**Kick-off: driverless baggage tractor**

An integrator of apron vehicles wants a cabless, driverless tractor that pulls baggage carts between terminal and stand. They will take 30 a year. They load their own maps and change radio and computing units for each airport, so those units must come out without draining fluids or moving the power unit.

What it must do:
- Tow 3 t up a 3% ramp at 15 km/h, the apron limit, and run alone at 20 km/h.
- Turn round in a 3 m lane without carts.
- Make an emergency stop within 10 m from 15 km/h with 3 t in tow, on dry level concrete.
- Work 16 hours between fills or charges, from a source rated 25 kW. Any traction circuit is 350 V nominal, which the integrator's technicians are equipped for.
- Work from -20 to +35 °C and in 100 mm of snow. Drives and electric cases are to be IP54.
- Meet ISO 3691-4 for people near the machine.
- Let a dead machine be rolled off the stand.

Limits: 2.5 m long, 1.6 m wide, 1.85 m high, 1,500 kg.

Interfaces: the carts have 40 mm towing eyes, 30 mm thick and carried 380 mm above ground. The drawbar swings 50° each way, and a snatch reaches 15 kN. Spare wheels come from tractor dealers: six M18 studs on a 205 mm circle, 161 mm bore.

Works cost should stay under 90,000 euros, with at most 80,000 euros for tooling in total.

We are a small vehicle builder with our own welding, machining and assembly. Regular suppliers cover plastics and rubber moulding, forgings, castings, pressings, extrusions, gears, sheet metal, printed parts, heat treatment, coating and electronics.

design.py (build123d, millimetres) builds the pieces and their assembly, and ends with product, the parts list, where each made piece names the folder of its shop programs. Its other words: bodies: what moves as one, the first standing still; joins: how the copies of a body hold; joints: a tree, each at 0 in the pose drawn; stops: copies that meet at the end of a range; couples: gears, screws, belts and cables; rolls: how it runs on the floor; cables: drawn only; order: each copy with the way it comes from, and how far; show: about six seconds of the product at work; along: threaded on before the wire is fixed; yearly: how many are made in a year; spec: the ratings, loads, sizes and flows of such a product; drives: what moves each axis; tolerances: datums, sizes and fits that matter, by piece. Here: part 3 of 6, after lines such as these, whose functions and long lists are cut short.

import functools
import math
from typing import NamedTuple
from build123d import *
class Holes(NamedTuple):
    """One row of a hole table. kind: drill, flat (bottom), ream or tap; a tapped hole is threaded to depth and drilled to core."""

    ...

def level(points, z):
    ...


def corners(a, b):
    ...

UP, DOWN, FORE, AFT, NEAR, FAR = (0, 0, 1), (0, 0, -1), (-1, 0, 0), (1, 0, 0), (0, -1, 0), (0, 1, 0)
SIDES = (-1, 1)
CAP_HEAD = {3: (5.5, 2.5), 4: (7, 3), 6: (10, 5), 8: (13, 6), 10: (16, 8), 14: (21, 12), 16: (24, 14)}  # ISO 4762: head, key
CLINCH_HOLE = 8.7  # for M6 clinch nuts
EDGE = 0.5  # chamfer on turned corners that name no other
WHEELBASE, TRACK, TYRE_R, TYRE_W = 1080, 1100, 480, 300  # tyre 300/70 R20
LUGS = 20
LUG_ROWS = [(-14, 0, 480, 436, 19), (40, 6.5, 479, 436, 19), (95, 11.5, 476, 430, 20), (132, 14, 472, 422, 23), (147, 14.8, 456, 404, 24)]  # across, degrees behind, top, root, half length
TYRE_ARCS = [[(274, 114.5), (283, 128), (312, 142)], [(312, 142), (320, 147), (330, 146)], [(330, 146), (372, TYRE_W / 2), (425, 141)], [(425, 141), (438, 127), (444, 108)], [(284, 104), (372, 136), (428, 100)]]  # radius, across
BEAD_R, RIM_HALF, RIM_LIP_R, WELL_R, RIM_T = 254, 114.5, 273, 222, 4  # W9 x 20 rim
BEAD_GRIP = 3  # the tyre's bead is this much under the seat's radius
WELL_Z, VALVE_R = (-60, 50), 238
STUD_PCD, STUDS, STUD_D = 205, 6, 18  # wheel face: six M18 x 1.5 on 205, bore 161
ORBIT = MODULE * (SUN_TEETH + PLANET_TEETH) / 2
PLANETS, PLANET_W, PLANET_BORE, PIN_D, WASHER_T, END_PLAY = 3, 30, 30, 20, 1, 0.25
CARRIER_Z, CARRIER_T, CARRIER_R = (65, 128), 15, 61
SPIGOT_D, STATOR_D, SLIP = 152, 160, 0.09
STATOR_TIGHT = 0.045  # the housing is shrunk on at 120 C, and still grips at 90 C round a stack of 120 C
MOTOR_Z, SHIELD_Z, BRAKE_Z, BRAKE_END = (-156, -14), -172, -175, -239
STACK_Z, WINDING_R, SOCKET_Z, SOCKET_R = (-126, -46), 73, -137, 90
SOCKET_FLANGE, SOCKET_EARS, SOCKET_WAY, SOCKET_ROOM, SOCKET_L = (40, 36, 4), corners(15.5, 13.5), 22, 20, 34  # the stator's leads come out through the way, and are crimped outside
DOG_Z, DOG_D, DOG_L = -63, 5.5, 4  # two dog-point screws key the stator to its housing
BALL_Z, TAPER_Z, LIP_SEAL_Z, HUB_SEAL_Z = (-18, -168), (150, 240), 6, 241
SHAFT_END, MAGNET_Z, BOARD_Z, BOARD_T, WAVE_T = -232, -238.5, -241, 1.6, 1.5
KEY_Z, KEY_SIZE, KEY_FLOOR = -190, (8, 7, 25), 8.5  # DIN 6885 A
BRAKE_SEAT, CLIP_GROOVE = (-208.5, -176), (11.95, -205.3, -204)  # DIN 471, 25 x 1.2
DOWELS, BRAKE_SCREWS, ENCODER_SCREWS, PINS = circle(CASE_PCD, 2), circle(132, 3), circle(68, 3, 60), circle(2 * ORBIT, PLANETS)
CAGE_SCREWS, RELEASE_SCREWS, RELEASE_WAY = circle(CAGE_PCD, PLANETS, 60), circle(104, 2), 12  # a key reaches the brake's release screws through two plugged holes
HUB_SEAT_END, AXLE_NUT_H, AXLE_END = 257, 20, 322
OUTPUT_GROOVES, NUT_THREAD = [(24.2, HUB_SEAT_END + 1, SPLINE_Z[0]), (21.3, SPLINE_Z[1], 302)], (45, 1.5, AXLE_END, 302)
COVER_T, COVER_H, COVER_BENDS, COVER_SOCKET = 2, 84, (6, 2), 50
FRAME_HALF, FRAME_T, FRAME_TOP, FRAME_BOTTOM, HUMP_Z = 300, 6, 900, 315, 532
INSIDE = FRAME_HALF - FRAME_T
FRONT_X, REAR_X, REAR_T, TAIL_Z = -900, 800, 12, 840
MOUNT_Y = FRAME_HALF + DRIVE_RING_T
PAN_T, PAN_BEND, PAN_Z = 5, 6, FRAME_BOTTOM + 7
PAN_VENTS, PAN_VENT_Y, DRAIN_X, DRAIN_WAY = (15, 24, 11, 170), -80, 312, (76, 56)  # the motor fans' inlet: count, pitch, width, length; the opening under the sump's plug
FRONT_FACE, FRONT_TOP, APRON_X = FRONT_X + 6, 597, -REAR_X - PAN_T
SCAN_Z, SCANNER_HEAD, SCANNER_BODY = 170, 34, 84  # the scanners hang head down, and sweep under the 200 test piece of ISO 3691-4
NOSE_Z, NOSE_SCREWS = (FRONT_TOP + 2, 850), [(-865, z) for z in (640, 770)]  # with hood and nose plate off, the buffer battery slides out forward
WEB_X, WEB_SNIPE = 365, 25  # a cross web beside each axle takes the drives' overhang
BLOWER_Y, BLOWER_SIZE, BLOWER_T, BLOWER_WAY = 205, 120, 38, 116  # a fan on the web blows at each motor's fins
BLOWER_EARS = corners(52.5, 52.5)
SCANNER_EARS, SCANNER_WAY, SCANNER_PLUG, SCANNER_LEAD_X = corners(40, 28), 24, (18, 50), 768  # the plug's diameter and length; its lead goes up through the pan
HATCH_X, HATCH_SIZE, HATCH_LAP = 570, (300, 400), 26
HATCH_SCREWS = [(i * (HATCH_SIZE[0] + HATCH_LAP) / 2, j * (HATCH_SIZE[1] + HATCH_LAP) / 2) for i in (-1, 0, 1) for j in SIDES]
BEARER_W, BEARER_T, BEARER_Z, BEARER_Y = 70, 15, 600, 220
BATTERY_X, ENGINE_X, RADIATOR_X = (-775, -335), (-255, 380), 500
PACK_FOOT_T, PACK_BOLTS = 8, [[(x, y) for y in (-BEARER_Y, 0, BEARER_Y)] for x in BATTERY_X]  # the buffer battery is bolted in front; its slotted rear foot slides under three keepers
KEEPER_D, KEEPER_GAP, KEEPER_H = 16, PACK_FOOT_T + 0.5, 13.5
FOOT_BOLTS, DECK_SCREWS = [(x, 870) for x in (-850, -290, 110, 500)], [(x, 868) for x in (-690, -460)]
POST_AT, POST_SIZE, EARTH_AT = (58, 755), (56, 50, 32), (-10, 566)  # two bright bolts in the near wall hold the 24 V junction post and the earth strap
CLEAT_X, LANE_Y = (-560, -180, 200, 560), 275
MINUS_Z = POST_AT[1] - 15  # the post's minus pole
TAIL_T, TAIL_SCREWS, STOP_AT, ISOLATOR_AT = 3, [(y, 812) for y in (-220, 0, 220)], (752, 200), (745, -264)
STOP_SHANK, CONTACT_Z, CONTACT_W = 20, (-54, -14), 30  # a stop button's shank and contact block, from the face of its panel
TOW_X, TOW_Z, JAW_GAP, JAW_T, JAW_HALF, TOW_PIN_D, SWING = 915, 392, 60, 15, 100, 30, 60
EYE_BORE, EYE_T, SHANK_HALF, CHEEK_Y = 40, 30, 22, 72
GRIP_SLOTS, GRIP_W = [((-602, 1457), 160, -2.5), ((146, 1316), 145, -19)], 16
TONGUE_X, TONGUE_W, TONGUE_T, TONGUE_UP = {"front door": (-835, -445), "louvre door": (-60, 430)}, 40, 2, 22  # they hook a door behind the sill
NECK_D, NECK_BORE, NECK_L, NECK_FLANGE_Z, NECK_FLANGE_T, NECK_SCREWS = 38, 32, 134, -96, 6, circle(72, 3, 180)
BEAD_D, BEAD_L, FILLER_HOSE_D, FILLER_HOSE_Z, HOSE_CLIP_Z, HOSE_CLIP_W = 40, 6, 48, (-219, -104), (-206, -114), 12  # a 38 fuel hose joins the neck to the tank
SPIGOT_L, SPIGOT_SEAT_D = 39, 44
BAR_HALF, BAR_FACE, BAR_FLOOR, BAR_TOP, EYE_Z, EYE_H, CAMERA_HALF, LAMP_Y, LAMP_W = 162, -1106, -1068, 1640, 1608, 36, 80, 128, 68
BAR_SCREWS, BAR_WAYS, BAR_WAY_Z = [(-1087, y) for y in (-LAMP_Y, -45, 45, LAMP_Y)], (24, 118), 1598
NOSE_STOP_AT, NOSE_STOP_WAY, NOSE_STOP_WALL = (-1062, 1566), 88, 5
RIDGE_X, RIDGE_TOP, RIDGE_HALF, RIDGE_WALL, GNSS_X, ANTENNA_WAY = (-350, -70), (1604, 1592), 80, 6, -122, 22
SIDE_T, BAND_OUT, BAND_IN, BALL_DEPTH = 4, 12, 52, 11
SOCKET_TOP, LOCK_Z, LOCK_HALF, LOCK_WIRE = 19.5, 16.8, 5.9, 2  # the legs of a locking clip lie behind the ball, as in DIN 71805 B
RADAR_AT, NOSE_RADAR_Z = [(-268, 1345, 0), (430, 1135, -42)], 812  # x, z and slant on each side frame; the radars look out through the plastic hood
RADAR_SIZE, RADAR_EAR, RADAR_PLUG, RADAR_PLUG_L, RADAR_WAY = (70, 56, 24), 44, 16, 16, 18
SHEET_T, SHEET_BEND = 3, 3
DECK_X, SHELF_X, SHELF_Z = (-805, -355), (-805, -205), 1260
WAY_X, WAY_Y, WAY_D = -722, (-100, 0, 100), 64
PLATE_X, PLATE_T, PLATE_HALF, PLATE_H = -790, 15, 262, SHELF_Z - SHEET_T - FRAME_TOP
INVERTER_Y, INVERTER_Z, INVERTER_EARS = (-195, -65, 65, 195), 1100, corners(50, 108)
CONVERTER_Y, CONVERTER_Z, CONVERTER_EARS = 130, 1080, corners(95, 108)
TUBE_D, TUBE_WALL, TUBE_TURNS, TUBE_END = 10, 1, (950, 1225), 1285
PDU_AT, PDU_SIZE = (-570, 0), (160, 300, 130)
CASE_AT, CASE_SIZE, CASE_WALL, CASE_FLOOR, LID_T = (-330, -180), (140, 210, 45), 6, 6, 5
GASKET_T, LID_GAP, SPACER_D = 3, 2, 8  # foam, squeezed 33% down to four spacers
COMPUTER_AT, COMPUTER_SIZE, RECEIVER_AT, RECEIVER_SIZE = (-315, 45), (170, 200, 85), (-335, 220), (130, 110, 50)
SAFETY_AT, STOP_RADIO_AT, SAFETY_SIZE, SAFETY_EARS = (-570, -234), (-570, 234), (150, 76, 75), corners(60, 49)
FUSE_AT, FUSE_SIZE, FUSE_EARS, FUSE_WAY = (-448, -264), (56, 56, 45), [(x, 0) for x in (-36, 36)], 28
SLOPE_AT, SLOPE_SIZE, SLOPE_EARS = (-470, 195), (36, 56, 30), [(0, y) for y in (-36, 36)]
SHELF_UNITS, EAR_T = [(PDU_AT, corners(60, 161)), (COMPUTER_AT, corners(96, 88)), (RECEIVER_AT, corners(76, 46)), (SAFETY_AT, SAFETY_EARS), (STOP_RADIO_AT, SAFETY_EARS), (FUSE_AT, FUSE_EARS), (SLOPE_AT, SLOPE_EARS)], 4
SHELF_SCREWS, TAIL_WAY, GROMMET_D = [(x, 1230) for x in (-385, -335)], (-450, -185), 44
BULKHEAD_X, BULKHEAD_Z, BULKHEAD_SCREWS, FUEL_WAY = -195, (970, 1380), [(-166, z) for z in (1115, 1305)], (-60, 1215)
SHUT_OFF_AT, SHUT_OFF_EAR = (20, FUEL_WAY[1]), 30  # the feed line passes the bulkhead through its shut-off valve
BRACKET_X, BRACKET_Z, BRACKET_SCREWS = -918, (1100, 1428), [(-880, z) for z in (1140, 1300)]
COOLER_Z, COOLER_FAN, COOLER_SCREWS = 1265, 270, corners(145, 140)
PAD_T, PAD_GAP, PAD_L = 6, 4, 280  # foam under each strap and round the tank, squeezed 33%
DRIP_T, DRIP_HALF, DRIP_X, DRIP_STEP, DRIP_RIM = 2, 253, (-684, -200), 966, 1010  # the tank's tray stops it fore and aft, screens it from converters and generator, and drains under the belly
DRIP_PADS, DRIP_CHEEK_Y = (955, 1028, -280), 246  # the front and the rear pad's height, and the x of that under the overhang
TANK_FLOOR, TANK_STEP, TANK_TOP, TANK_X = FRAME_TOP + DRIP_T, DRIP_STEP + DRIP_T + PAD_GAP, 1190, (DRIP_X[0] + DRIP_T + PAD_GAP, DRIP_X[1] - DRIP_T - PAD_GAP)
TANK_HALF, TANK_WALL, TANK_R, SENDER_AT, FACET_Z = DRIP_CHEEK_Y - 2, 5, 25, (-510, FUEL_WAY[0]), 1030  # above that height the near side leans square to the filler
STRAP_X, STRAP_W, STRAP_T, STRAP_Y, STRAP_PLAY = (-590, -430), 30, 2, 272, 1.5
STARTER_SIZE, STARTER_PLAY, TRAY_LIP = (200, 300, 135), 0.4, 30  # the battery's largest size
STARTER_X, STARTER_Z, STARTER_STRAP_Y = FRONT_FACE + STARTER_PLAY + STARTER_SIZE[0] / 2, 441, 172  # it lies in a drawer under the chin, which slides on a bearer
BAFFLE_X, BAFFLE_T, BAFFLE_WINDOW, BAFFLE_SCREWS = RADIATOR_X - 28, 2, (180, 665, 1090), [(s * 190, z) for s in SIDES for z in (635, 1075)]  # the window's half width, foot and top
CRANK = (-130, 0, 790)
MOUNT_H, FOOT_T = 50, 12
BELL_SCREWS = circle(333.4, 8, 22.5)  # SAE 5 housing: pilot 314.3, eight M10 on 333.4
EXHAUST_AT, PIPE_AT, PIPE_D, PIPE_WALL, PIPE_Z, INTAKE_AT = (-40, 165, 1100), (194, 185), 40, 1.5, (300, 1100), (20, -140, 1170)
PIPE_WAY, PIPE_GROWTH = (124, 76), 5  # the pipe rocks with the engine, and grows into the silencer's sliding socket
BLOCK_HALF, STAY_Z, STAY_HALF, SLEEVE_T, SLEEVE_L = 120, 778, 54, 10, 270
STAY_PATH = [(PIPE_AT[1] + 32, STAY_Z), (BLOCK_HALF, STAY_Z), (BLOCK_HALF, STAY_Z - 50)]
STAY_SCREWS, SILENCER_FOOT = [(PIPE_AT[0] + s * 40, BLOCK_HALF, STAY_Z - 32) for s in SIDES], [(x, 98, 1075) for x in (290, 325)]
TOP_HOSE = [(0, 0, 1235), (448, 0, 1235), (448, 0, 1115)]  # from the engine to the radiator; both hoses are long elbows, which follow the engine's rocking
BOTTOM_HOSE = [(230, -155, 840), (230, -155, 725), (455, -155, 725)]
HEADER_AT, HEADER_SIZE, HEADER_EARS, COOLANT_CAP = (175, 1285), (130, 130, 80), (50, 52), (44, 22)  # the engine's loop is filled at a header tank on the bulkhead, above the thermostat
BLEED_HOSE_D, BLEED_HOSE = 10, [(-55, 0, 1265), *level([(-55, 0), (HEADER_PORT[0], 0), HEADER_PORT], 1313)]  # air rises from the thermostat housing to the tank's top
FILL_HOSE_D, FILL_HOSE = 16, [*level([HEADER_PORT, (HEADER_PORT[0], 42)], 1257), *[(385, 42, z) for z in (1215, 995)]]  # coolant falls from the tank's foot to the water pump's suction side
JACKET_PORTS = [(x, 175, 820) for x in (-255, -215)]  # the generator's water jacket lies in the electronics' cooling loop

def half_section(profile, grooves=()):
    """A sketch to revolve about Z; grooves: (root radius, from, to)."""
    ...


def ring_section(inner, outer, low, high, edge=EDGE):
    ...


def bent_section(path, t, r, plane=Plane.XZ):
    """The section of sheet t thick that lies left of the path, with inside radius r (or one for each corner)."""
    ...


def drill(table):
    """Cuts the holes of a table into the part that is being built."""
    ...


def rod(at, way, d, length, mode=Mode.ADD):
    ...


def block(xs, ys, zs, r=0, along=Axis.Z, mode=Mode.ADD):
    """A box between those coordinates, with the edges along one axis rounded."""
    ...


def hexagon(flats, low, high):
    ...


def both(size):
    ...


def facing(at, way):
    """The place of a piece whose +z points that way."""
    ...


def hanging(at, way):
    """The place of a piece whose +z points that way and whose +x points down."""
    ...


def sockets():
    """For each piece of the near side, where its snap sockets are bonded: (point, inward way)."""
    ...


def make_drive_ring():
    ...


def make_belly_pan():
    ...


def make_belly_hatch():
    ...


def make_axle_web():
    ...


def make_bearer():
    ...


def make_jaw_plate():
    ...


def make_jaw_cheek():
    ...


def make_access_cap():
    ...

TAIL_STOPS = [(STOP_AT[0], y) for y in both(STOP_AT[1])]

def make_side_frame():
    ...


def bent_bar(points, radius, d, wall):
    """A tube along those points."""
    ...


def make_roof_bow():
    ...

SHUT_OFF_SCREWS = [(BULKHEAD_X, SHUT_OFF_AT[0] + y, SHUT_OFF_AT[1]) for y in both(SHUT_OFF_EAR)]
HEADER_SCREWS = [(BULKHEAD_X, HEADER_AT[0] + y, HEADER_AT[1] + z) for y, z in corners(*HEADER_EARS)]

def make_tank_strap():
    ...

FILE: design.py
def make_exhaust_stay():
    with BuildPart() as part:
        extrude(bent_section(STAY_PATH, SHEET_T, SHEET_BEND, Plane.YZ.offset(PIPE_AT[0])), amount=STAY_HALF, both=True)
        drill([Holes([(*PIPE_AT, STAY_Z)], DOWN, PIPE_D + 0.3, SHEET_T + 1, "flat"), Holes(STAY_SCREWS, FAR, 9, SHEET_T + 1)])
    return part.part


# ---- Bought standard parts


def make_screw(d, length):
    head, key = CAP_HEAD[d]
    with BuildPart() as part:
        revolve(half_section([(0, -length), (d / 2, -length, min(0.12 * d, 0.6)), (d / 2, 0), (head / 2, 0, 0), (head / 2, d, d / 10), (0, d)]))
        with BuildSketch(Plane.XY.offset(d)):
            RegularPolygon(key / 2, 6, major_radius=False)
        extrude(amount=-0.55 * d, mode=Mode.SUBTRACT)
    return part.part


def make_dog_screw():
    """z = 0 is the shoulder behind its point."""
    with BuildPart() as part:
        revolve(half_section([(0, -DOG_L), (DOG_D / 2, -DOG_L), (DOG_D / 2, 0), (4, 0), (4, 16 - DOG_L), (0, 16 - DOG_L)]))
        with BuildSketch(Plane.XY.offset(16 - DOG_L)):
            RegularPolygon(2, 6, major_radius=False)
        extrude(amount=-5, mode=Mode.SUBTRACT)
    return part.part

def make_tapping_screw():
    with BuildPart() as part:
        revolve(half_section([(0, -13), (0.35, -13), (1.75, -10.2), (1.75, 0), (3.3, 0, 0), (3.3, 2.9, 1.1), (0, 2.9)]))
        for size in ((1.8, 0.4), (0.4, 1.8)):
            block(both(size[0]), both(size[1]), (1.2, 2.9), mode=Mode.SUBTRACT)
    return part.part


def make_nut(d, flats, height, collar=0):
    """collar: the height of a nylon insert's collar."""
    with BuildPart() as part:
        hexagon(flats, 0, height)
        if collar:
            revolve(half_section([(0, height), (0.47 * flats, height, 0), (0.47 * flats, height + collar, 0.07 * flats), (0, height + collar)]))
        rod((0, 0, 0), UP, d, height + collar, Mode.SUBTRACT)
    return part.part


def make_ring(inner, outer, low, high, edge=EDGE):
    """A plain ring or pin: bearing rings, cages, seals, dowels, magnets."""
    with BuildPart() as part:
        revolve(ring_section(inner / 2, outer / 2, low, high, edge))
    return part.part


def make_turned(profile):
    with BuildPart() as part:
        revolve(half_section(profile))
    return part.part


def make_ball_bearing(bore, outside, width, ridge=0):
    """Inner and outer ring; ridge: how far the balls, drawn as one with the inner ring, reach into the outer."""
    race = (bore + 0.32 * (outside - bore)) / 2
    track = [(race + out * ridge, along * width, 0) for out, along in ((0, 0), *((0, 0.25), (1, 0.35), (1, 0.65), (0, 0.75)) * bool(ridge), (0, 1))]
    return (make_turned([(bore / 2, 0), *track, (bore / 2, width)]),
            make_turned([(outside / 2, 0), (outside / 2, width), *[(r + 0.03, z, 0) for r, z, _ in track[::-1]]]))


def make_taper_bearing():
    """32012 X, 60 x 95 x 23: the cone with its rollers, and the cup; the cone's back is at z = 0."""
    return (make_turned([(30, 0, 1), (38, 0), (38, 2), (45.7, 3.5, 0), (40.5, 21, 0), (36, 21), (36, 23), (30, 23, 1)]),
            make_turned([(45.12, 5.5, 0), (47.5, 5.5), (47.5, 23, 1), (39.92, 23, 0)]))


def make_shaft_seal(bore, outside, width):
    lip, seat = bore / 2, outside / 2 + 0.15  # oversize to ISO 6194
    return make_turned([(lip, 0, 0), (seat, 0), (seat, width), (lip + 2, width, 0), (lip, width - 2, 0)])


def make_o_ring(root, cord):
    with BuildPart() as part:
        Torus(root + cord / 2, cord / 2)
    return part.part


def make_key():
    with BuildPart() as part:
        with BuildSketch(Plane.YZ):
            SlotOverall(KEY_SIZE[2], KEY_SIZE[0], rotation=90)
        extrude(amount=KEY_SIZE[1])
    return part.part


def make_circlip():
    root, _, top = CLIP_GROOVE
    with BuildPart() as part:
        with BuildSketch(Plane.XY.offset(top)):
            with Locations((-0.6, 0)):
                Circle(root + 2.4)
            with Locations(*[(root + 1.8, y) for y in both(3.4)]):
                Circle(2.6)
                Circle(1, mode=Mode.SUBTRACT)
            Circle(root, mode=Mode.SUBTRACT)
            Rectangle(20, 2, align=(Align.MIN, Align.CENTER), mode=Mode.SUBTRACT)
        extrude(amount=-1.2)
    return part.part


def make_encoder_magnet():
    """The holder keeps the magnet clear of the steel shaft, which would short its field."""
    return make_turned([(0, MAGNET_Z), (6, MAGNET_Z), (6, SHAFT_END), (4, SHAFT_END), (4, SHAFT_END + 5.5), (0, SHAFT_END + 5.5)])


def make_hose_union():
    """z = 0 is the end of the tube."""
    with BuildPart() as part:
        hexagon(17, -15, 8)
        revolve(half_section([(0, 8), (5, 8), (5, 20), (5.7, 20, 0), (4.7, 30), (0, 30)]))
        rod((0, 0, 0), DOWN, TUBE_D, 15, Mode.SUBTRACT)
        rod((0, 0, 0), UP, 7.5, 30, Mode.SUBTRACT)
    return part.part


def make_strap_pad():
    """It hangs from z = 0."""
    with BuildPart() as part:
        block(both(STRAP_W / 2), both(PAD_L / 2), (-PAD_T, 0))
    return part.part


def make_socket(d, flats, height, shank=8):
    """A panel socket with the nut of its plug."""
    with BuildPart() as part:
        hexagon(flats, 0, 3.5)
        revolve(half_section([(0, -shank), (d / 2, -shank), (d / 2, 5.5), (flats * 0.55, 5.5, 1), (flats * 0.55, height, 2.5), (0, height)]))
    return part.part


def make_power_socket():
    """A flanged socket with the nut of its plug; its hollow shell takes the leads' slack."""
    wide, long, t = SOCKET_FLANGE
    with BuildPart() as part:
        block(both(wide / 2), both(long / 2), (0, t), 3)
        revolve(half_section([(0, 0), (13, 0), (13, SOCKET_ROOM), (14.5, SOCKET_ROOM, 1), (14.5, SOCKET_L, 2.5), (0, SOCKET_L)]))
        drill([Holes([(0, 0, 0)], UP, SOCKET_WAY, SOCKET_ROOM, "flat"), Holes(level(SOCKET_EARS, 0), UP, 4.5, t, "flat")])
    return part.part


def make_tank_spigot():
    """z = 0 is the tank's outside."""
    bore, seat, tip = NECK_BORE / 2, SPIGOT_SEAT_D / 2, SPIGOT_L - BEAD_L
    return make_turned([(bore, -TANK_WALL), (seat, -TANK_WALL), (seat, 0), (31, 0, 0), (31, 4), (NECK_D / 2, 4), (NECK_D / 2, tip), (BEAD_D / 2, tip), (BEAD_D / 2, SPIGOT_L, 1.5), (bore, SPIGOT_L)])


def make_hose_clip():
    """Its band is drawn 0.3 into the hose, and its worm lies on +x."""
    r = FILLER_HOSE_D / 2 - 0.3
    with BuildPart() as part:
        revolve(ring_section(r, r + 0.8, *both(HOSE_CLIP_W / 2), 0))
        rod((r + 4.5, -14, 0), FAR, 8, 28)
        block((r + 0.4, r + 4.5), both(7), both(4))
    return part.part


def make_clinch_nut():
    return make_turned([(3, -0.9, 0), (CLINCH_HOLE / 2, -0.9, 0), (CLINCH_HOLE / 2, 0), (5.5, 0, 0), (5.5, 4, 0), (3, 4, 0)])


def make_plug(vented):
    with BuildPart() as part:
        hexagon(17, 0, 7)
        rod((0, 0, 0), DOWN, 12, 10)
        if vented:
            rod((0, 0, 7), UP, 15, 10)
    return part.part


def make_grommet(bore, hole, t):
    """A rubber grommet in a wall from z = 0 down to -t; it is 2% tight in its hole and on what it holds."""
    inner, seat, lip = 0.49 * bore, 0.51 * hole, min(hole / 16, 2)
    return make_turned([(inner, -t - 2), (hole / 2 + lip, -t - 2), (hole / 2 + lip, -t, 0), (seat, -t), (seat, 0), (hole / 2 + 2 * lip, 0, 0), (hole / 2 + 2 * lip, 2), (inner, 2)])


def make_locknut():
    with BuildPart() as part:
        hexagon(60, 0, AXLE_NUT_H)
        revolve(half_section([(0, 0), (37, 0), (37, 3, 0), (30, 6), (0, 6)]))
        rod((0, 0, 0), UP, NUT_THREAD[0], AXLE_NUT_H, Mode.SUBTRACT)
    return part.part


def make_wheel_stud():
    # The knurl is drawn at the size of its hole
    return make_turned([(0, -6), (14, -6), (14, 0), (9.25, 0), (9.25, 16, 0), (9, 16.5), (9, 48, 1), (0, 48)])


def make_wheel_nut():
    with BuildPart() as part:
        hexagon(27, 0, 20)
        revolve(half_section([(0, 0), (18, 0), (18, 3, 0), (13, 6), (0, 6)]))
        rod((0, 0, 0), UP, STUD_D, 20, Mode.SUBTRACT)
    return part.part


def make_ball_stud():
    """The ball is at the origin, the thread points to -z."""
    with BuildPart() as part:
        Sphere(6.5)
        rod((0, 0, 0), DOWN, 6.5, 11)
        hexagon(11, -15, -11)
        rod((0, 0, -15), DOWN, 8, 60)
    return part.part


def make_snap_socket():
    """Its bonded face is z = 0; the mouth is 1.2 narrower than the ball."""
    with BuildPart() as part:
        revolve(half_section([(0, 0), (13, 0), (13, 4, 0), (12, 6), (12, SOCKET_TOP), (7.6, SOCKET_TOP, 0), (5.9, BALL_DEPTH + 3), (5.9, BALL_DEPTH), (0, BALL_DEPTH)]))
        with Locations((0, 0, BALL_DEPTH)):
            Sphere(6.5, mode=Mode.SUBTRACT)
        for x in both(LOCK_HALF):
            rod((x, -15, LOCK_Z), FAR, LOCK_WIRE, 30, Mode.SUBTRACT)
    return part.part


def make_hood_socket():
    """A snap socket that is open toward +x: it slides down over its ball, through a throat 1.2 narrower."""
    with BuildPart() as part:
        add(make_snap_socket())
        with BuildSketch(Plane.XY.offset(2.5)):
            Polygon((0, -5.9), (6, -5.9), (14, -8), (14, 8), (6, 5.9), (0, 5.9), align=None)
        extrude(amount=SOCKET_TOP, mode=Mode.SUBTRACT)
    return part.part


def make_socket_clip():
    """A hairpin that goes into a socket from +y."""
    with BuildPart() as part:
        with BuildLine() as path:
            FilletPolyline(*[(s * LOCK_HALF, y, LOCK_Z) for s, y in ((-1, -14), (-1, 20), (1, 20), (1, -14))], radius=4)
        with BuildSketch(Plane((-LOCK_HALF, -14, LOCK_Z), z_dir=FAR)):
            Circle(LOCK_WIRE / 2)
        sweep(path=path.wire())
    return part.part


def make_cleat(lanes, screw_z, off=INSIDE - LANE_Y):
    """A cable clamp on a wall; z = 0 is the wall, y is the height above ground. lanes: (height, cable diameter), that far off the wall."""
    with BuildPart() as part:
        block(both(14), (min(screw_z, lanes[0][0]) - 14, max(screw_z, lanes[-1][0]) + 14), (0, off + 11), 3)
        for z, d in lanes:
            rod((-14, z, off), AFT, d + 0.5, 28, Mode.SUBTRACT)
        drill([Holes([(0, screw_z, 0)], UP, 6, 18, "flat")])
    return part.part


# ---- Bought units of the wheels and their drives


def make_tyre():
    """Axis Z; a hollow carcass with a rim guard, and chevron lugs in two staggered rows."""
    with BuildPart() as part:
        with BuildSketch(Plane.XZ):
            with BuildLine():
                for s in SIDES:
                    Polyline([(r, s * z) for r, z in ((284, 104), (BEAD_R - BEAD_GRIP, 92), (BEAD_R - BEAD_GRIP, RIM_HALF), (RIM_LIP_R + 1, RIM_HALF))])
                    for arc in TYRE_ARCS:
                        ThreePointArc(*[(r, s * z) for r, z in arc])
                for r, z, crown in ((444, 108, 450), (428, 100, 436)):
                    ThreePointArc((r, -z), (crown, 0), (r, z))
            make_face()
        revolve()
        lugs = [Solid.make_loft([Rot(0, 0, behind) * Wire.make_polygon([(root, -1.35 * half, s * z), (math.sqrt(top ** 2 - half ** 2), -half, s * z), (math.sqrt(top ** 2 - half ** 2), half, s * z), (root, 1.35 * half, s * z)])
                                 for z, behind, top, root, half in LUG_ROWS], ruled=True) for s in SIDES]
        add([Rot(0, 0, 360 * (k + row / 2) / LUGS) * lug for row, lug in enumerate(lugs) for k in range(LUGS)])
    return part.part


def make_rim():
    side = [(RIM_LIP_R, RIM_HALF + 12), (RIM_LIP_R, RIM_HALF), (BEAD_R, RIM_HALF)]
    path = [*[(r, -z) for r, z in side], (BEAD_R, WELL_Z[0]), (WELL_R + RIM_T, WELL_Z[0]), (WELL_R + RIM_T, WELL_Z[1]), (BEAD_R, WELL_Z[1]), *side[::-1]]
    with BuildPart() as part:
        revolve(bent_section(path, RIM_T, 2))
        rod((VALVE_R, 0, WELL_Z[1] - 1), UP, 11.3, RIM_T + 2, Mode.SUBTRACT)
    return part.part


def make_valve():
    return make_turned([(0, -3), (7.5, -3), (7.5, 0), (5.85, 0), (5.85, RIM_T), (6.4, RIM_T + 1, 0), (4, 20), (4, 42), (0, 42)])


def make_stator():
    (low, high), r = STACK_Z, STATOR_D / 2 + STATOR_TIGHT
    with BuildPart() as part:
        revolve(half_section([(53, low - 20, 4), (WINDING_R, low - 20, 4), (WINDING_R, low), (r, low, 1), (r, high), (WINDING_R, high), (WINDING_R, high + 20, 4), (53, high + 20, 4), (53, high), (50, high), (50, low), (53, low)]))
        drill([Holes([(0, s * r, DOG_Z)], (0, -s, 0), DOG_D + 0.1, DOG_L + 0.5, "flat") for s in SIDES])
    return part.part


def make_brake():
    """Spring-applied brake, size 12, drawn released: the body with flange and armature, and the disc on its keyed hub."""
    with BuildPart() as body:
        revolve(half_section([(28, BRAKE_END), (75, BRAKE_END), (75, BRAKE_Z), (28, BRAKE_Z), (28, -184), (59, -184), (59, -194), (28, -194)]))
        for p in level(ENCODER_SCREWS, BRAKE_END):
            rod(p, DOWN, 7, BRAKE_END - BOARD_Z)
        drill([Holes(level(BRAKE_SCREWS, BRAKE_END), UP, 6.6, 70), Holes(level(BRAKE_SCREWS, BRAKE_END), UP, 11, 6, "flat"), Holes(level(ENCODER_SCREWS, BOARD_Z), UP, 3, 9, "flat")])
        drill([Holes(level(RELEASE_SCREWS, BRAKE_END), UP, 5, 4, "flat")])  # the release screws' sockets
    with BuildPart() as disc:
        revolve(half_section([(12.51, CLIP_GROOVE[2]), (20, CLIP_GROOVE[2]), (20, -193.85), (56, -193.85), (56, -184.15), (20, -184.15), (20, BRAKE_SEAT[1]), (12.51, BRAKE_SEAT[1])]))
        block((0, 15.8), both(KEY_SIZE[0] / 2), (-205, -175), mode=Mode.SUBTRACT)
    return body.part, disc.part


# ---- Bought units of the power plant and the electrics, where they stand in the tractor

FOOT_Z = BEARER_Z + MOUNT_H
AC_AT, STARTER_AT, ECU_AT, EARTH_LUG = (-338, 100, 858), (55, -205, 880), (-45, -140, 980), (10, -120, 620)
MINUS_STUD = (CRANK[0] + 105, -150, MINUS_Z)  # on the flywheel housing, under the starter
FUEL_PORTS, RUN_AT = [(-110, FUEL_WAY[0] + y, 1156) for y in both(8)], (*ECU_AT[:2], 948)  # return and feed; the controller's run input


def feet(x):
    """A cross foot on two rubber mounts, into the part that is being built."""
    block((x - 35, x + 35), both(BEARER_Y + 35), (FOOT_Z, FOOT_Z + FOOT_T), 12)
    drill([Holes([(x, s * BEARER_Y, FOOT_Z) for s in SIDES], UP, 11, FOOT_T + 1)])


def make_engine():
    x, _, z = CRANK
    with BuildPart() as part:
        rod(CRANK, AFT, 356, 90)  # flywheel housing
        block((x + 90, 370), both(BLOCK_HALF), (z - 90, z + 230), 18)  # block
        block((0, 335), both(105), (z - 215, z - 90), 30)  # sump
        rod((DRAIN_X, 0, z - 215), DOWN, 22, 10)  # drain plug
        block((x + 80, 365), both(98), (z + 230, z + 325), 14)  # head
        block((x + 100, 345), both(72), (z + 325, z + 395), 26, Axis.X)  # rocker cover
        block((360, 400), both(130), (FOOT_Z + 4, z + 190), 60, Axis.X)  # timing case
        feet(ENGINE_X[1])
        rod((400, 0, z), AFT, 130, 28)  # crank pulley
        rod((400, 0, z + 150), AFT, 100, 28)  # water pump pulley
        rod((x + 90, -162, z + 20), AFT, 90, 190)  # starter
        rod((0, -178, STARTER_AT[2] - 8), AFT, 54, 110)  # solenoid
        block((205, 295), (-250, -110), (985, 1015), 20)  # oil filter, upright behind the louvre door
        rod((250, -205, 1015), UP, 85, 95)
        block((ECU_AT[0] + 15, 130), (-158, -110), (930, 1030), 8, Axis.Y)  # engine controller
        rod(ECU_AT, AFT, 22, 16)
        rod(RUN_AT, AFT, 14, 16)
        block((180, 330), (-175, -110), (900, 1010), 16, Axis.Y)  # injection pump
        rod((-30, -122, 1085), AFT, 62, 360)  # intake manifold
        rod((*INTAKE_AT[:2], 1090), UP, 44, INTAKE_AT[2] - 1090)
        rod((-50, 122, 1050), AFT, 62, 310)  # exhaust manifold
        block((EXHAUST_AT[0] - 30, EXHAUST_AT[0] + 30), (90, EXHAUST_AT[1] + 52), (1040, EXHAUST_AT[2]), 14)
        block((-105, x + 95), (-85, -35), (1060, 1140), 10)  # fuel filter head
        for p in FUEL_PORTS:
            block((p[0], -90), (p[1] - 5, p[1] + 5), (p[2] - 25, p[2] + 5))
        outlet, inlet = TOP_HOSE[0], BOTTOM_HOSE[0]
        block((-75, -35), both(20), (z + 230, outlet[2] + 20), 8)  # thermostat housing
        rod(BLEED_HOSE[0], DOWN, BLEED_HOSE_D, 10)
        rod(FILL_HOSE[-1], DOWN, FILL_HOSE_D, 20)
        rod(outlet, FORE, 28, 40)
        block((inlet[0] - 22, inlet[0] + 22), (inlet[1] - 20, -110), (inlet[2] + 25, inlet[2] + 55), 10)  # coolant inlet
        rod(inlet, UP, 28, 30)
        rod(EARTH_LUG, FAR, 16, 20)
        rod(MINUS_STUD, FORE, 16, 20)
        rod(CRANK, AFT, 314.3, 8, Mode.SUBTRACT)
        drill(ENGINE_TAPS)
    return part.part


ENGINE_TAPS = [Holes([(CRANK[0], y, CRANK[2] + z) for y, z, _ in BELL_SCREWS], AFT, 10, 20, "flat"), Holes([(EXHAUST_AT[0], EXHAUST_AT[1] + s * 36, EXHAUST_AT[2]) for s in SIDES], DOWN, 8, 16, "flat"),
               Holes(SILENCER_FOOT + STAY_SCREWS, NEAR, 8, 20, "flat")]


def make_generator():
    x, _, z = CRANK
    with BuildPart() as part:
        rod(CRANK, AFT, 314.2, 6)
        rod(CRANK, FORE, 356, 15)
        rod(CRANK, FORE, 288, 190)
        rod((x - 40, 0, z), FORE, 300, 135)  # water jacket
        for port in JACKET_PORTS:
            rod(port, NEAR, 12, 40)
        feet(ENGINE_X[0])
        rod(AC_AT, AFT, 32, 20)
        drill([Holes(ENGINE_TAPS[0].at, FORE, 11, 16)])
    return part.part


def make_engine_mount():
    return make_turned([(0, -14), (5, -14), (5, 0), (35, 0), (35, 4, 0), (31, MOUNT_H / 2), (35, MOUNT_H - 4, 0), (35, MOUNT_H), (5, MOUNT_H), (5, MOUNT_H + 26), (0, MOUNT_H + 26)])


def make_silencer():
    x, y, z = EXHAUST_AT
    with BuildPart() as part:
        block((x - 28, x + 28), (y - 50, y + 50), (z, z + 8), 20)
        add(bent_bar([(x, y, z + 4), (x, y, z + 92), (x + 80, y, z + 92)], 45, 42, 2))
        revolve(Plane((x + 70, y, z + 92), z_dir=AFT).location * half_section([(0, 0), (66, 0, 12), (66, 320, 12), (0, 320)]), Axis((0, y, z + 92), AFT))
        rod((*PIPE_AT, PIPE_Z[1] - 40), UP, PIPE_D + 6, 100)
        rod((*PIPE_AT, PIPE_Z[1] + PIPE_GROWTH), DOWN, PIPE_D + 0.2, 40 + PIPE_GROWTH, Mode.SUBTRACT)
        (first, side, height), (last, _, _) = SILENCER_FOOT
        block((first - 15, last + 12), (side, side + 8), (height - 14, z + 92))  # foot on the cylinder head
        drill([Holes(ENGINE_TAPS[1].at, UP, 9, 8, "flat"), Holes(SILENCER_FOOT, FAR, 9, 8, "flat")])
    return part.part


def make_air_cleaner():
    x, y, z = INTAKE_AT
    with BuildPart() as part:
        revolve(Plane((x - 120, y, z + 95), z_dir=AFT).location * half_section([(0, 0), (74, 0, 12), (74, 50), (68, 50), (68, 290, 14), (0, 290)]), Axis((0, y, z + 95), AFT))
        rod((x, y, z - 35), UP, 56, 80)
        rod((x + 120, y, z + 95), NEAR, 50, 95)  # inlet, behind the louvres
        rod(INTAKE_AT, DOWN, 44, 35, Mode.SUBTRACT)
    return part.part


FAN_Z, FAN_PLUG = 860, (BAFFLE_X - 17, -150, 1070)
BAFFLE_TAPS = [Holes([(BAFFLE_X, *p) for p in BAFFLE_SCREWS], AFT, 6, 14, "flat")]


def make_radiator():
    """Core, tanks, shroud, fan guard and fan motor."""
    x = RADIATOR_X
    with BuildPart() as part:
        block((BAFFLE_X, x + 34), both(BEARER_Y + 20), (BEARER_Z, BEARER_Z + 8), 8)
        block((x - 22, x + 22), both(195), (BEARER_Z + 8, 1100))
        for zs in ((BEARER_Z + 8, 660), (1045, 1105)):
            block((x - 28, x + 28), both(200), zs, 10, Axis.Y)
        block((x - 28, x + 28), (-200, -130), (640, 820), 8)
        for s in SIDES:
            block((BAFFLE_X, x + 28), sorted((s * BAFFLE_WINDOW[0], s * 200)), (650, 1055))
        rod((x + 22, 0, FAN_Z), AFT, 370, 70)
        rod((x + 22, 0, FAN_Z), AFT, 110, 105)
        for k in range(4):
            revolve(Plane((x + 92, 0, FAN_Z), z_dir=AFT).location * ring_section(65 + 29 * k, 85 + 29 * k, -40, 0, 0), Axis((0, 0, FAN_Z), AFT), mode=Mode.SUBTRACT)
        rod(FAN_PLUG, AFT, 16, 20)
        inlet = TOP_HOSE[-1]
        block((inlet[0] - 16, x), both(16), (1055, 1085))
        rod(inlet, DOWN, 28, 35)
        rod(BOTTOM_HOSE[-1], AFT, 28, 25)
        drill([Holes([(x, s * BEARER_Y, BEARER_Z) for s in SIDES], UP, 11, 9), *BAFFLE_TAPS])
    return part.part


def make_header_tank():
    x, (y, z), (length, width, height) = BULKHEAD_X + SHEET_T, HEADER_AT, HEADER_SIZE
    with BuildPart() as part:
        block((x, x + EAR_T), [y + side for side in both(HEADER_EARS[0] + 9)], [z + side for side in both(HEADER_EARS[1] + 9)], 6, Axis.X)
        block((x, x + length), (y - width / 2, y + width / 2), (z - height / 2, z + height / 2), 6, Axis.Y)
        rod((x + length - 30, y, z + height / 2), UP, *COOLANT_CAP)  # pressure cap, behind the right louvre door
        rod(BLEED_HOSE[-1], FAR, BLEED_HOSE_D, 20)
        rod(FILL_HOSE[0], FAR, FILL_HOSE_D, 20)
        drill([Holes([(x, *p[1:]) for p in HEADER_SCREWS], AFT, 6.6, EAR_T, "flat")])
    return part.part


COOLER_PORT, COOLER_FILLER = (-945, 1455), (-987, 140, 1478)
COOLER_TAPS = [Holes([(BRACKET_X, y, COOLER_Z + z) for y, z in COOLER_SCREWS], FORE, 6, 14, "flat")]


def make_cooler():
    with BuildPart() as part:
        block((-1015, -960), both(170), (1120, 1440))
        for zs in ((1090, 1125), (1435, COOLER_FILLER[2])):
            block((-1019, -956), both(174), zs, 10, Axis.Y)
        rod(COOLER_FILLER, UP, *COOLANT_CAP)  # pressure cap at the top of the electronics' loop
        block((-960, BRACKET_X), both(158), (COOLER_Z - 153, COOLER_Z + 153), 20, Axis.X)
        rod((-980, -60, 1068), FAR, 56, 120)  # pump
        revolve(Plane((BRACKET_X, 0, COOLER_Z), z_dir=FORE).location * ring_section(45, COOLER_FAN / 2 - 3, 0, 30, 0), Axis((0, 0, COOLER_Z), AFT), mode=Mode.SUBTRACT)
        for y in (-150, -60, 150):
            rod((COOLER_PORT[0], y, COOLER_PORT[1]), FORE, 16, 15)
        drill(COOLER_TAPS)
    return part.part


BATTERY_TOP, BATTERY_PLUGS = 830, (WAY_X - 13, WAY_X + 17)


def make_buffer_battery():
    with BuildPart() as part:
        block((BATTERY_X[0] + 20, BATTERY_X[1] - 22), both(255), (BEARER_Z, BATTERY_TOP - 8), 14)
        block((BATTERY_X[0] + 16, BATTERY_X[1] - 18), both(258), (BATTERY_TOP - 12, BATTERY_TOP), 16)
        block((BATTERY_X[0] - 18, BATTERY_X[1] + 18), both(245), (BEARER_Z, BEARER_Z + PACK_FOOT_T), 10)
        for x, d in zip(BATTERY_PLUGS, (32, 16)):
            rod((x, 0, BATTERY_TOP), UP, d, 22)
        drill([Holes(level(PACK_BOLTS[0], BEARER_Z), UP, 11, PACK_FOOT_T + 1)])
        with BuildSketch(Plane.XY.offset(BEARER_Z)):
            with Locations(*[(x + 15, y) for x, y in PACK_BOLTS[1]]):
                SlotCenterToCenter(30, KEEPER_D + 2)
        extrude(amount=PACK_FOOT_T, mode=Mode.SUBTRACT)
    return part.part


STARTER_PLUG = (STARTER_X - 45, -STARTER_SIZE[1] / 2 - 20, STARTER_Z + 112)  # an angled plug, in reach as soon as the drawer is ajar
PLUS_POLE, MINUS_POLE = ((*STARTER_PLUG[:2], STARTER_PLUG[2] + z) for z in both(8))


def make_starter_battery():
    length, width, height = STARTER_SIZE
    with BuildPart() as part:
        box = Solid.make_box(length, width, height, Plane((STARTER_X - length / 2, -width / 2, STARTER_Z)))
        add(box.fillet(8, box.edges()))
        x, y, z = STARTER_PLUG
        block((x - 32, x), (y - 12, -width / 2), (z - 18, z + 18), 4, Axis.Y)
    return part.part


def make_inverter():
    """It lies on z = 0 with x up; the plugs point to -x (phases, encoder and brake), +x (bus) and +z (CAN and enable above, speed below)."""
    with BuildPart() as part:
        block(both(116), both(60), (0, 6), 6)
        block(both(100), both(60), (0, 75), 10, Axis.X)
        for at, way, d in (((-100, 16, 45), FORE, 24), ((-100, -24, 45), FORE, 18), ((100, 0, 45), AFT, 24)):
            rod(at, way, d, 20)
        for p in level(corners(50, 30), 75):
            rod(p, UP, 14, 10)
        drill([Holes([(b, a, 0) for a, b in INVERTER_EARS], UP, 6.6, 7)])
    return part.part


def make_converter(side):
    """The generator's rectifier (far side) or the 24 V converter (near side), on the back of the cold plate."""
    x, y = PLATE_X + PLATE_T, side * CONVERTER_Y
    with BuildPart() as part:
        block((x, x + 6), (y - 108, y + 108), (CONVERTER_Z - 116, CONVERTER_Z + 116), 6, Axis.X)
        block((x, x + 80), (y - 108, y + 108), (CONVERTER_Z - 100, CONVERTER_Z + 100), 10)
        rod((WAY_X, side * WAY_Y[2], CONVERTER_Z - 100), DOWN, 30, 20)
        rod((WAY_X, side * (WAY_Y[2] + 14), CONVERTER_Z + 100), UP, 26, 20)
        if side > 0:
            rod((WAY_X, WAY_Y[2] - 16, CONVERTER_Z + 100), UP, 16, 20)
        drill([Holes([(x, y + a, CONVERTER_Z + b) for a, b in CONVERTER_EARS], AFT, 6.6, 7)])
    return part.part


PDU_PLUGS = [(-120, 105, 24), (-40, 105, 24), (40, 105, 24), (120, 105, 24), (0, 62, 32), (114, 62, 26), (-114, 62, 20), (0, 30, 16)]  # y, height, diameter


PDU_TOP, PLUG_H = [(50, -120), (50, -80)], 12  # contactors, CAN
# The safety controller's plugs. Front, lower row: release socket, nose radar, inverters; upper row: front scanner, wheel speeds, nose buttons.
# Top, outer row: fuel valve, engine, near radars, controller, supply; inner row: stop radio, slope sensor and far radars, contactors, rear scanner, rear buttons
SAFETY_FRONT, SAFETY_TOP = [(y, z, 14) for z in (25, 55) for y in (-24, 0, 24)], [(x, y) for y in both(16) for x in range(-60, 61, 30)]
FUSE_TOP, STOP_RADIO_TOP, COMPUTER_TOP, RECEIVER_TOP = [(x, 0) for x in both(15)], [(40, 0)], [(-65, y) for y in (-65, 0, 65)], [(-45, y) for y in (-32, 0, 32)]
SLOPE_TOP = [(0, y) for y in both(15)]  # in and out


def shelf_unit(size, feet_at, top, front=(), fins=0):
    """A sealed case on a base with ears, with plugs on its top and front, into the part that is being built."""
    block(both(feet_at[-1][0] + 9), both(feet_at[-1][1] + 9), (0, EAR_T), 6)
    block(both(size[0] / 2), both(size[1] / 2), (0, size[2]), 10)
    for k in range(fins):
        y = size[1] * ((k + 1) / (fins + 1) - 0.5)
        block((40 - size[0] / 2, size[0]), (y - 4, y + 4), (size[2] - 28, size[2]), mode=Mode.SUBTRACT)
    for p in level(top, size[2]):
        rod(p, UP, 14, PLUG_H)
    for y, z, d in front:
        rod((15 - size[0] / 2, y, z), FORE, d, 30)
    drill([Holes(level(feet_at, 0), UP, 6.6, EAR_T, "flat")])


def make_distribution_box():
    with BuildPart() as part:
        shelf_unit(PDU_SIZE, SHELF_UNITS[0][1], PDU_TOP, PDU_PLUGS)
        block((-60, 0), (-130, -90), (PDU_SIZE[2], PDU_SIZE[2] + 22), 6)  # service disconnect
    return part.part


def make_safety_controller():
    with BuildPart() as part:
        shelf_unit(SAFETY_SIZE, SAFETY_EARS, SAFETY_TOP, SAFETY_FRONT)
    return part.part


def make_stop_radio():
    with BuildPart() as part:
        shelf_unit(SAFETY_SIZE, SAFETY_EARS, STOP_RADIO_TOP)
        rod((-45, 0, SAFETY_SIZE[2]), UP, 10, 130)  # aerial
    return part.part


def make_slope_sensor():
    with BuildPart() as part:
        shelf_unit(SLOPE_SIZE, SLOPE_EARS, SLOPE_TOP)
    return part.part


def make_fuse_box():
    """Its feed comes up through the shelf."""
    with BuildPart() as part:
        shelf_unit(FUSE_SIZE, FUSE_EARS, FUSE_TOP)
        rod((0, 0, 0), DOWN, FUSE_WAY - 4, 20)
    return part.part


def make_junction_post():
    """A covered stud on an insulator; z = 0 is the wall."""
    with BuildPart() as part:
        block(both(POST_SIZE[0] / 2), both(POST_SIZE[1] / 2), (0, POST_SIZE[2]), 10)
        drill(POST_TAP)
    return part.part


POST_TAP = [Holes([(0, 0, 0)], UP, 10, 17, "flat")]
SHUT_OFF_X = BULKHEAD_X + SHEET_T
SHUT_OFF_IN, SHUT_OFF_OUT, SHUT_OFF_PLUG = ((SHUT_OFF_X + x, SHUT_OFF_AT[0], SHUT_OFF_AT[1] + z) for x, z in ((-28, 0), (22, -30), (22, 70)))


def make_fuel_valve():
    x, (y, z) = SHUT_OFF_X, SHUT_OFF_AT
    with BuildPart() as part:
        block((x, x + EAR_T), (y - SHUT_OFF_EAR - 9, y + SHUT_OFF_EAR + 9), (z - 12, z + 12), 6, Axis.X)
        block((x, x + 42), (y - 18, y + 18), (z - 15, z + 15), 3)
        rod((SHUT_OFF_PLUG[0], y, z + 15), UP, 34, 43)  # coil
        rod(SHUT_OFF_PLUG, DOWN, 14, PLUG_H)
        rod(SHUT_OFF_IN, AFT, 8, 30)
        rod(SHUT_OFF_OUT, UP, 8, 20)
        drill([Holes([(x, *p[1:]) for p in SHUT_OFF_SCREWS], AFT, 6.6, EAR_T, "flat")])
    return part.part


def make_radar():
    """Its back is z = 0; the plugs, in and out, go through the plate."""
    long, wide, high = RADAR_SIZE
    with BuildPart() as part:
        block(both(RADAR_EAR + 9), both(12), (0, EAR_T), 6)
        block(both(long / 2), both(wide / 2), (0, high), 8)
        for x in both(RADAR_PLUG):
            rod((x, 0, 0), DOWN, 14, RADAR_PLUG_L)
        drill([Holes([(x, 0, 0) for x in both(RADAR_EAR)], UP, 6.6, EAR_T, "flat")])
    return part.part


SCANNER_TAPS = [Holes([(z, y, 0) for y, z in SCANNER_EARS], UP, 6, 18, "flat")]


def make_scanner():
    """Its back is z = 0 and +x points down, to its head; the plug goes through the plate."""
    with BuildPart() as part:
        block(both(SCANNER_BODY / 2), both(55), (0, 90), 12, Axis.X)
        head = half_section([(0, 0), (32, 0, 0), (40, SCANNER_HEAD - 6, 0), (40, SCANNER_HEAD, 2), (0, SCANNER_HEAD)])
        revolve(Plane((SCANNER_BODY / 2, 0, 44), z_dir=AFT).location * head, Axis((0, 0, 44), AFT))
        rod((0, 0, 0), DOWN, *SCANNER_PLUG)
        drill(SCANNER_TAPS)
    return part.part


def make_motor_fan():
    """Frame, hub and struts; the rotor is left out."""
    with BuildPart() as part:
        block(both(BLOWER_SIZE / 2), both(BLOWER_SIZE / 2), (0, BLOWER_T), 5)
        rod((0, 0, 0), UP, BLOWER_WAY - 1, BLOWER_T, Mode.SUBTRACT)
        rod((0, 0, 2), UP, 50, BLOWER_T - 2)
        for size in ((BLOWER_WAY, 6), (6, BLOWER_WAY)):
            block(both(size[0] / 2), both(size[1] / 2), (BLOWER_T - 4, BLOWER_T))
        drill([Holes(level(BLOWER_EARS, 0), UP, 4.5, BLOWER_T + 1)])
    return part.part


def make_computer():
    with BuildPart() as part:
        shelf_unit(COMPUTER_SIZE, SHELF_UNITS[1][1], COMPUTER_TOP, fins=14)
    return part.part


def make_receiver():
    with BuildPart() as part:
        shelf_unit(RECEIVER_SIZE, SHELF_UNITS[2][1], RECEIVER_TOP)
    return part.part


def make_eye(half, screws, lenses):
    """Camera or lamp, in a pocket of the lamp bar; x = 0 is its back, z = 0 its top."""
    with BuildPart() as part:
        block((BAR_FACE - BAR_FLOOR + 3, 0), both(half), (-EYE_H, 0), 4, Axis.X)
        for y in lenses:
            rod((BAR_FACE - BAR_FLOOR + 3, y, -EYE_H / 2), FORE, 24, 3)
        drill([Holes([(BAR_SCREWS[0][0] - BAR_FLOOR, y, 0) for y in screws], DOWN, 4, 9, "flat")])
    return part.part


def make_antenna(d, height):
    """It hangs from z = 0."""
    with BuildPart() as part:
        revolve(ring_section(0, d / 2, -height, 0, 2))
        rod((0, ANTENNA_WAY, -height), DOWN, 9, 5)
    return part.part


def make_stop_button():
    return make_turned([(0, -STOP_SHANK), (11, -STOP_SHANK), (11, 0), (15, 0), (15, 8), (10, 8), (10, 18), (20, 18), (20, 25, 0), (14, 31), (0, 32)])


def make_contact_block():
    """It clamps on the shank of a stop button, whose panel is z = 0."""
    with BuildPart() as part:
        block(both(CONTACT_W / 2), both(CONTACT_W / 2), CONTACT_Z, 3)
        rod((0, 0, -STOP_SHANK), UP, 22, STOP_SHANK, Mode.SUBTRACT)
    return part.part

def make_isolator():
    """It goes through the tail cover from below: z = 0 is the cover's underside."""
    with BuildPart() as part:
        revolve(half_section([(0, -44), (26, -44, 3), (26, 0), (11, 0), (11, 16), (0, 16)]))
        block(both(10), both(4), (16, 44), 4, Axis.Y)  # key
        rod((0, -4, 34), FAR, 8, 8, Mode.SUBTRACT)  # takes a padlock
    return part.part


def make_filler_cap():
    return make_turned([(0, -20), (24, -20), (24, 0), (50, 0), (50, 16, 0), (43, 24), (0, 27)])


FUEL_Z, VENT_Z = FUEL_WAY[1] - 9, FUEL_WAY[1] + 9


def make_fuel_sender():
    foot = TANK_FLOOR + TANK_WALL + 10 - TANK_TOP  # the pick-up ends 10 above the tank's floor
    with BuildPart() as part:
        revolve(half_section([(0, foot), (9, foot), (9, -14), (22, -14, 2), (22, 2), (29, 2), (29, 8), (20, 8), (20, 28, 1), (0, 28)]))
        rod((0, 0, 28), UP, 22, 16)  # roll-over vent
        for y, z in ((-8, FUEL_Z), (8, FUEL_Z), (0, VENT_Z)):
            rod((0, y, z - TANK_TOP), AFT, 8, 32)
    return part.part


def make_spring_clip():
    """One leg goes through the tow pin, the other springs round it."""
    points = [(0, -34, 0), (0, 54, 0), (-26, 54, 0), (-8.6, 19.1, 0), (-19.6, 0, 0), (-8.6, -19.1, 0), (-18, -33, 0)]
    with BuildPart() as part:
        with BuildLine() as path:
            FilletPolyline(*points, radius=8)
        with BuildSketch(Plane(points[0], z_dir=FAR)):
            Circle(2)
        sweep(path=path.wire())
    return part.part


def make_drawbar():
    """The first cart's drawbar, with the tow pin's axis at the origin; its eye is pulled up against the pin."""
    with BuildPart() as part:
        with Locations(((EYE_BORE - TOW_PIN_D) / 2 - 0.1, 0, 0)):
            Torus((EYE_BORE + EYE_T) / 2, EYE_T / 2)
        block((40, 125), both(SHANK_HALF), both(EYE_T / 2 - 1))
        rod((112, 0, -20), (10, 0, -1), 46, 580)
    return part.part


# ---- Where things stand

CORNERS = corners(1, 1)  # front left, front right, rear left, rear right
DRIVES = [Pos(x * WHEELBASE / 2, y * MOUNT_Y, TYRE_R) * Rot(-90 * y, 0, 0) * Rot(0, 0, 90 + 90 * x) for x, y in CORNERS]
WHEEL_Z = TRACK / 2 - MOUNT_Y
PLANET_SPOTS = [Rot(0, 0, 360 * k / PLANETS) * Pos(ORBIT, 0, z) for z in CARRIER_Z for k in range(PLANETS)]
UPRIGHT, FLIP = Rot(90, 0, 0), Rot(180, 0, 0)
INWARD = {-1: Rot(0, 0, 180) * UPRIGHT, 1: UPRIGHT}
COVER_Z = SHIELD_Z - COVER_H
SCREWS = {"Case screw": (10, 150), "Motor screw": (6, 40), "Cover screw": (6, 30), "Brake screw": (6, 70), "Board screw": (3, 8), "Drive bolt": (14, 35), "Jaw bolt": (16, 50), "Tail screw": (6, 12),
          "Cleat screw": (6, 20), "Access screw": (6, 8), "Earth bolt": (10, 20), "Foot bolt": (8, 25), "Panel screw": (6, 16), "Plate screw": (6, 16), "Unit screw": (6, 12), "Strap screw": (6, 14), "Lid screw": (4, 16), "Hatch screw": (6, 14),
          "Eye screw": (4, 16), "Bearer bolt": (10, 20), "Strap bolt": (6, 8), "Bell screw": (10, 30), "Silencer screw": (8, 20), "Cheek screw": (10, 45), "Tray bolt": (8, 12), "Fan screw": (4, 45),
          "Scanner screw": (6, 20), "Baffle screw": (6, 12), "Neck screw": (6, 16), "Grip screw": (6, 12), "Socket screw": (4, 10), "Keeper bolt": (10, 30), "Post bolt": (10, 20), "Radar screw": (6, 12), "Valve screw": (6, 12),
          "Header screw": (6, 12)}


def on_drives(piece, *places):
    return [at * place * piece for at in DRIVES for place in places or [Location()]]


def spots(points, way, z=None):
    return [facing(p if z is None else (p[0], p[1], z), way) for p in points]


def on_sides(places, y, way=1):
    """Places on both sides at half width y, facing out (or in)."""
    return [facing((x, s * y, z), (0, s * way, 0)) for s in SIDES for x, z in places]


def other_side(v, side):
    return Vector(v.X, -side * v.Y, v.Z)


HATCH_SPOTS = [(s * HATCH_X + x, y) for s in SIDES for x, y in HATCH_SCREWS]
FLANGE_SCREWS = [(DECK_SCREWS, FRAME_HALF, INSIDE), *[(places, FRAME_HALF + SIDE_T, FRAME_HALF) for places in (SHELF_SCREWS, BULKHEAD_SCREWS, BRACKET_SCREWS)], (NOSE_SCREWS, FRAME_HALF, INSIDE)]  # places, head, flange
MOUNTS = [(x, s * BEARER_Y) for x in ENGINE_X for s in SIDES]
CASE, BLOWER_X = Pos(*CASE_AT, SHELF_Z), WEB_X + PAN_T / 2
END_PLATES = [(APRON_X, APRON_X + PAN_T, FORE), (REAR_X + REAR_T, REAR_X, AFT)]  # outer face, inner face, outward
POWER_SOCKET = Plane((-SOCKET_R, 0, SOCKET_Z), x_dir=FAR, z_dir=FORE).location
RADARS = [Plane((x, s * (FRAME_HALF + SIDE_T), z), x_dir=Vector(AFT).rotate(Axis.Y, -slant), z_dir=(0, s, 0)).location for s in SIDES for x, z, slant in RADAR_AT]
RADARS.append(Plane((FRONT_FACE, 0, NOSE_RADAR_Z), x_dir=FAR, z_dir=FORE).location)
STOPS = spots(TAIL_STOPS, UP, TAIL_Z + TAIL_T) + on_sides([NOSE_STOP_AT], BAR_HALF)
TRAY_PADS = [hanging((DRIP_X[0] + DRIP_T, 0, DRIP_PADS[0]), FORE), hanging((DRIP_X[1] - DRIP_T, 0, DRIP_PADS[1]), AFT), Pos(DRIP_PADS[2], 0, DRIP_STEP + DRIP_T) * FLIP]
LOCKED = [kind for kind in sockets() if kind not in TONGUE_X]


def clip_place(p, way, side):
    """A socket's clip goes in from the side of the nearer door."""
    at, door = hanging(other_side(p, side), other_side(way, side)), min((x for (x, _), _, _ in GRIP_SLOTS), key=lambda x: abs(x - p.X))
    return at * Rot(0, 0, 180 * (((at * Pos(FAR)).position.X > p.X) != (door > p.X)))


if __name__ == "__main__":
    screw = {name: make_screw(*size) for name, size in SCREWS.items()}
    front_bearing, rear_bearing, pilot_bearing = make_ball_bearing(45, 75, 16, 3.5), make_ball_bearing(30, 62, 16, 3.5), make_ball_bearing(15, 35, 11)
    taper_bearing, brake = make_taper_bearing(), make_brake()
    taper_spots = [Pos(0, 0, TAPER_Z[0]), Pos(0, 0, TAPER_Z[1]) * FLIP]
    tyre, breather, oil_plug, ring, pan, bearer = make_tyre(), make_plug(True), make_plug(False), make_drive_ring(), make_belly_pan(), make_bearer()
    jaw_plate, cheek, access_cap, side_frame, bow, tank_strap = make_jaw_plate(), make_jaw_cheek(), make_access_cap(), make_side_frame(), make_roof_bow(), make_tank_strap()
    m8_nut, m10_nut, m16_nut = make_nut(8, 13, 6.8, 2.4), make_nut(10, 16, 8.4, 3), make_nut(16, 24, 14.8, 4.8)
    web, hatch, pad, hood_socket, union, spacer = make_axle_web(), make_belly_hatch(), make_strap_pad(), make_hood_socket(), make_hose_union(), make_ring(4.3, SPACER_D, 0, LID_GAP, 0)
    thin_nut, panel_nut, clinch_nut = make_nut(8, 13, 4), make_nut(22, 27, 5), make_clinch_nut()
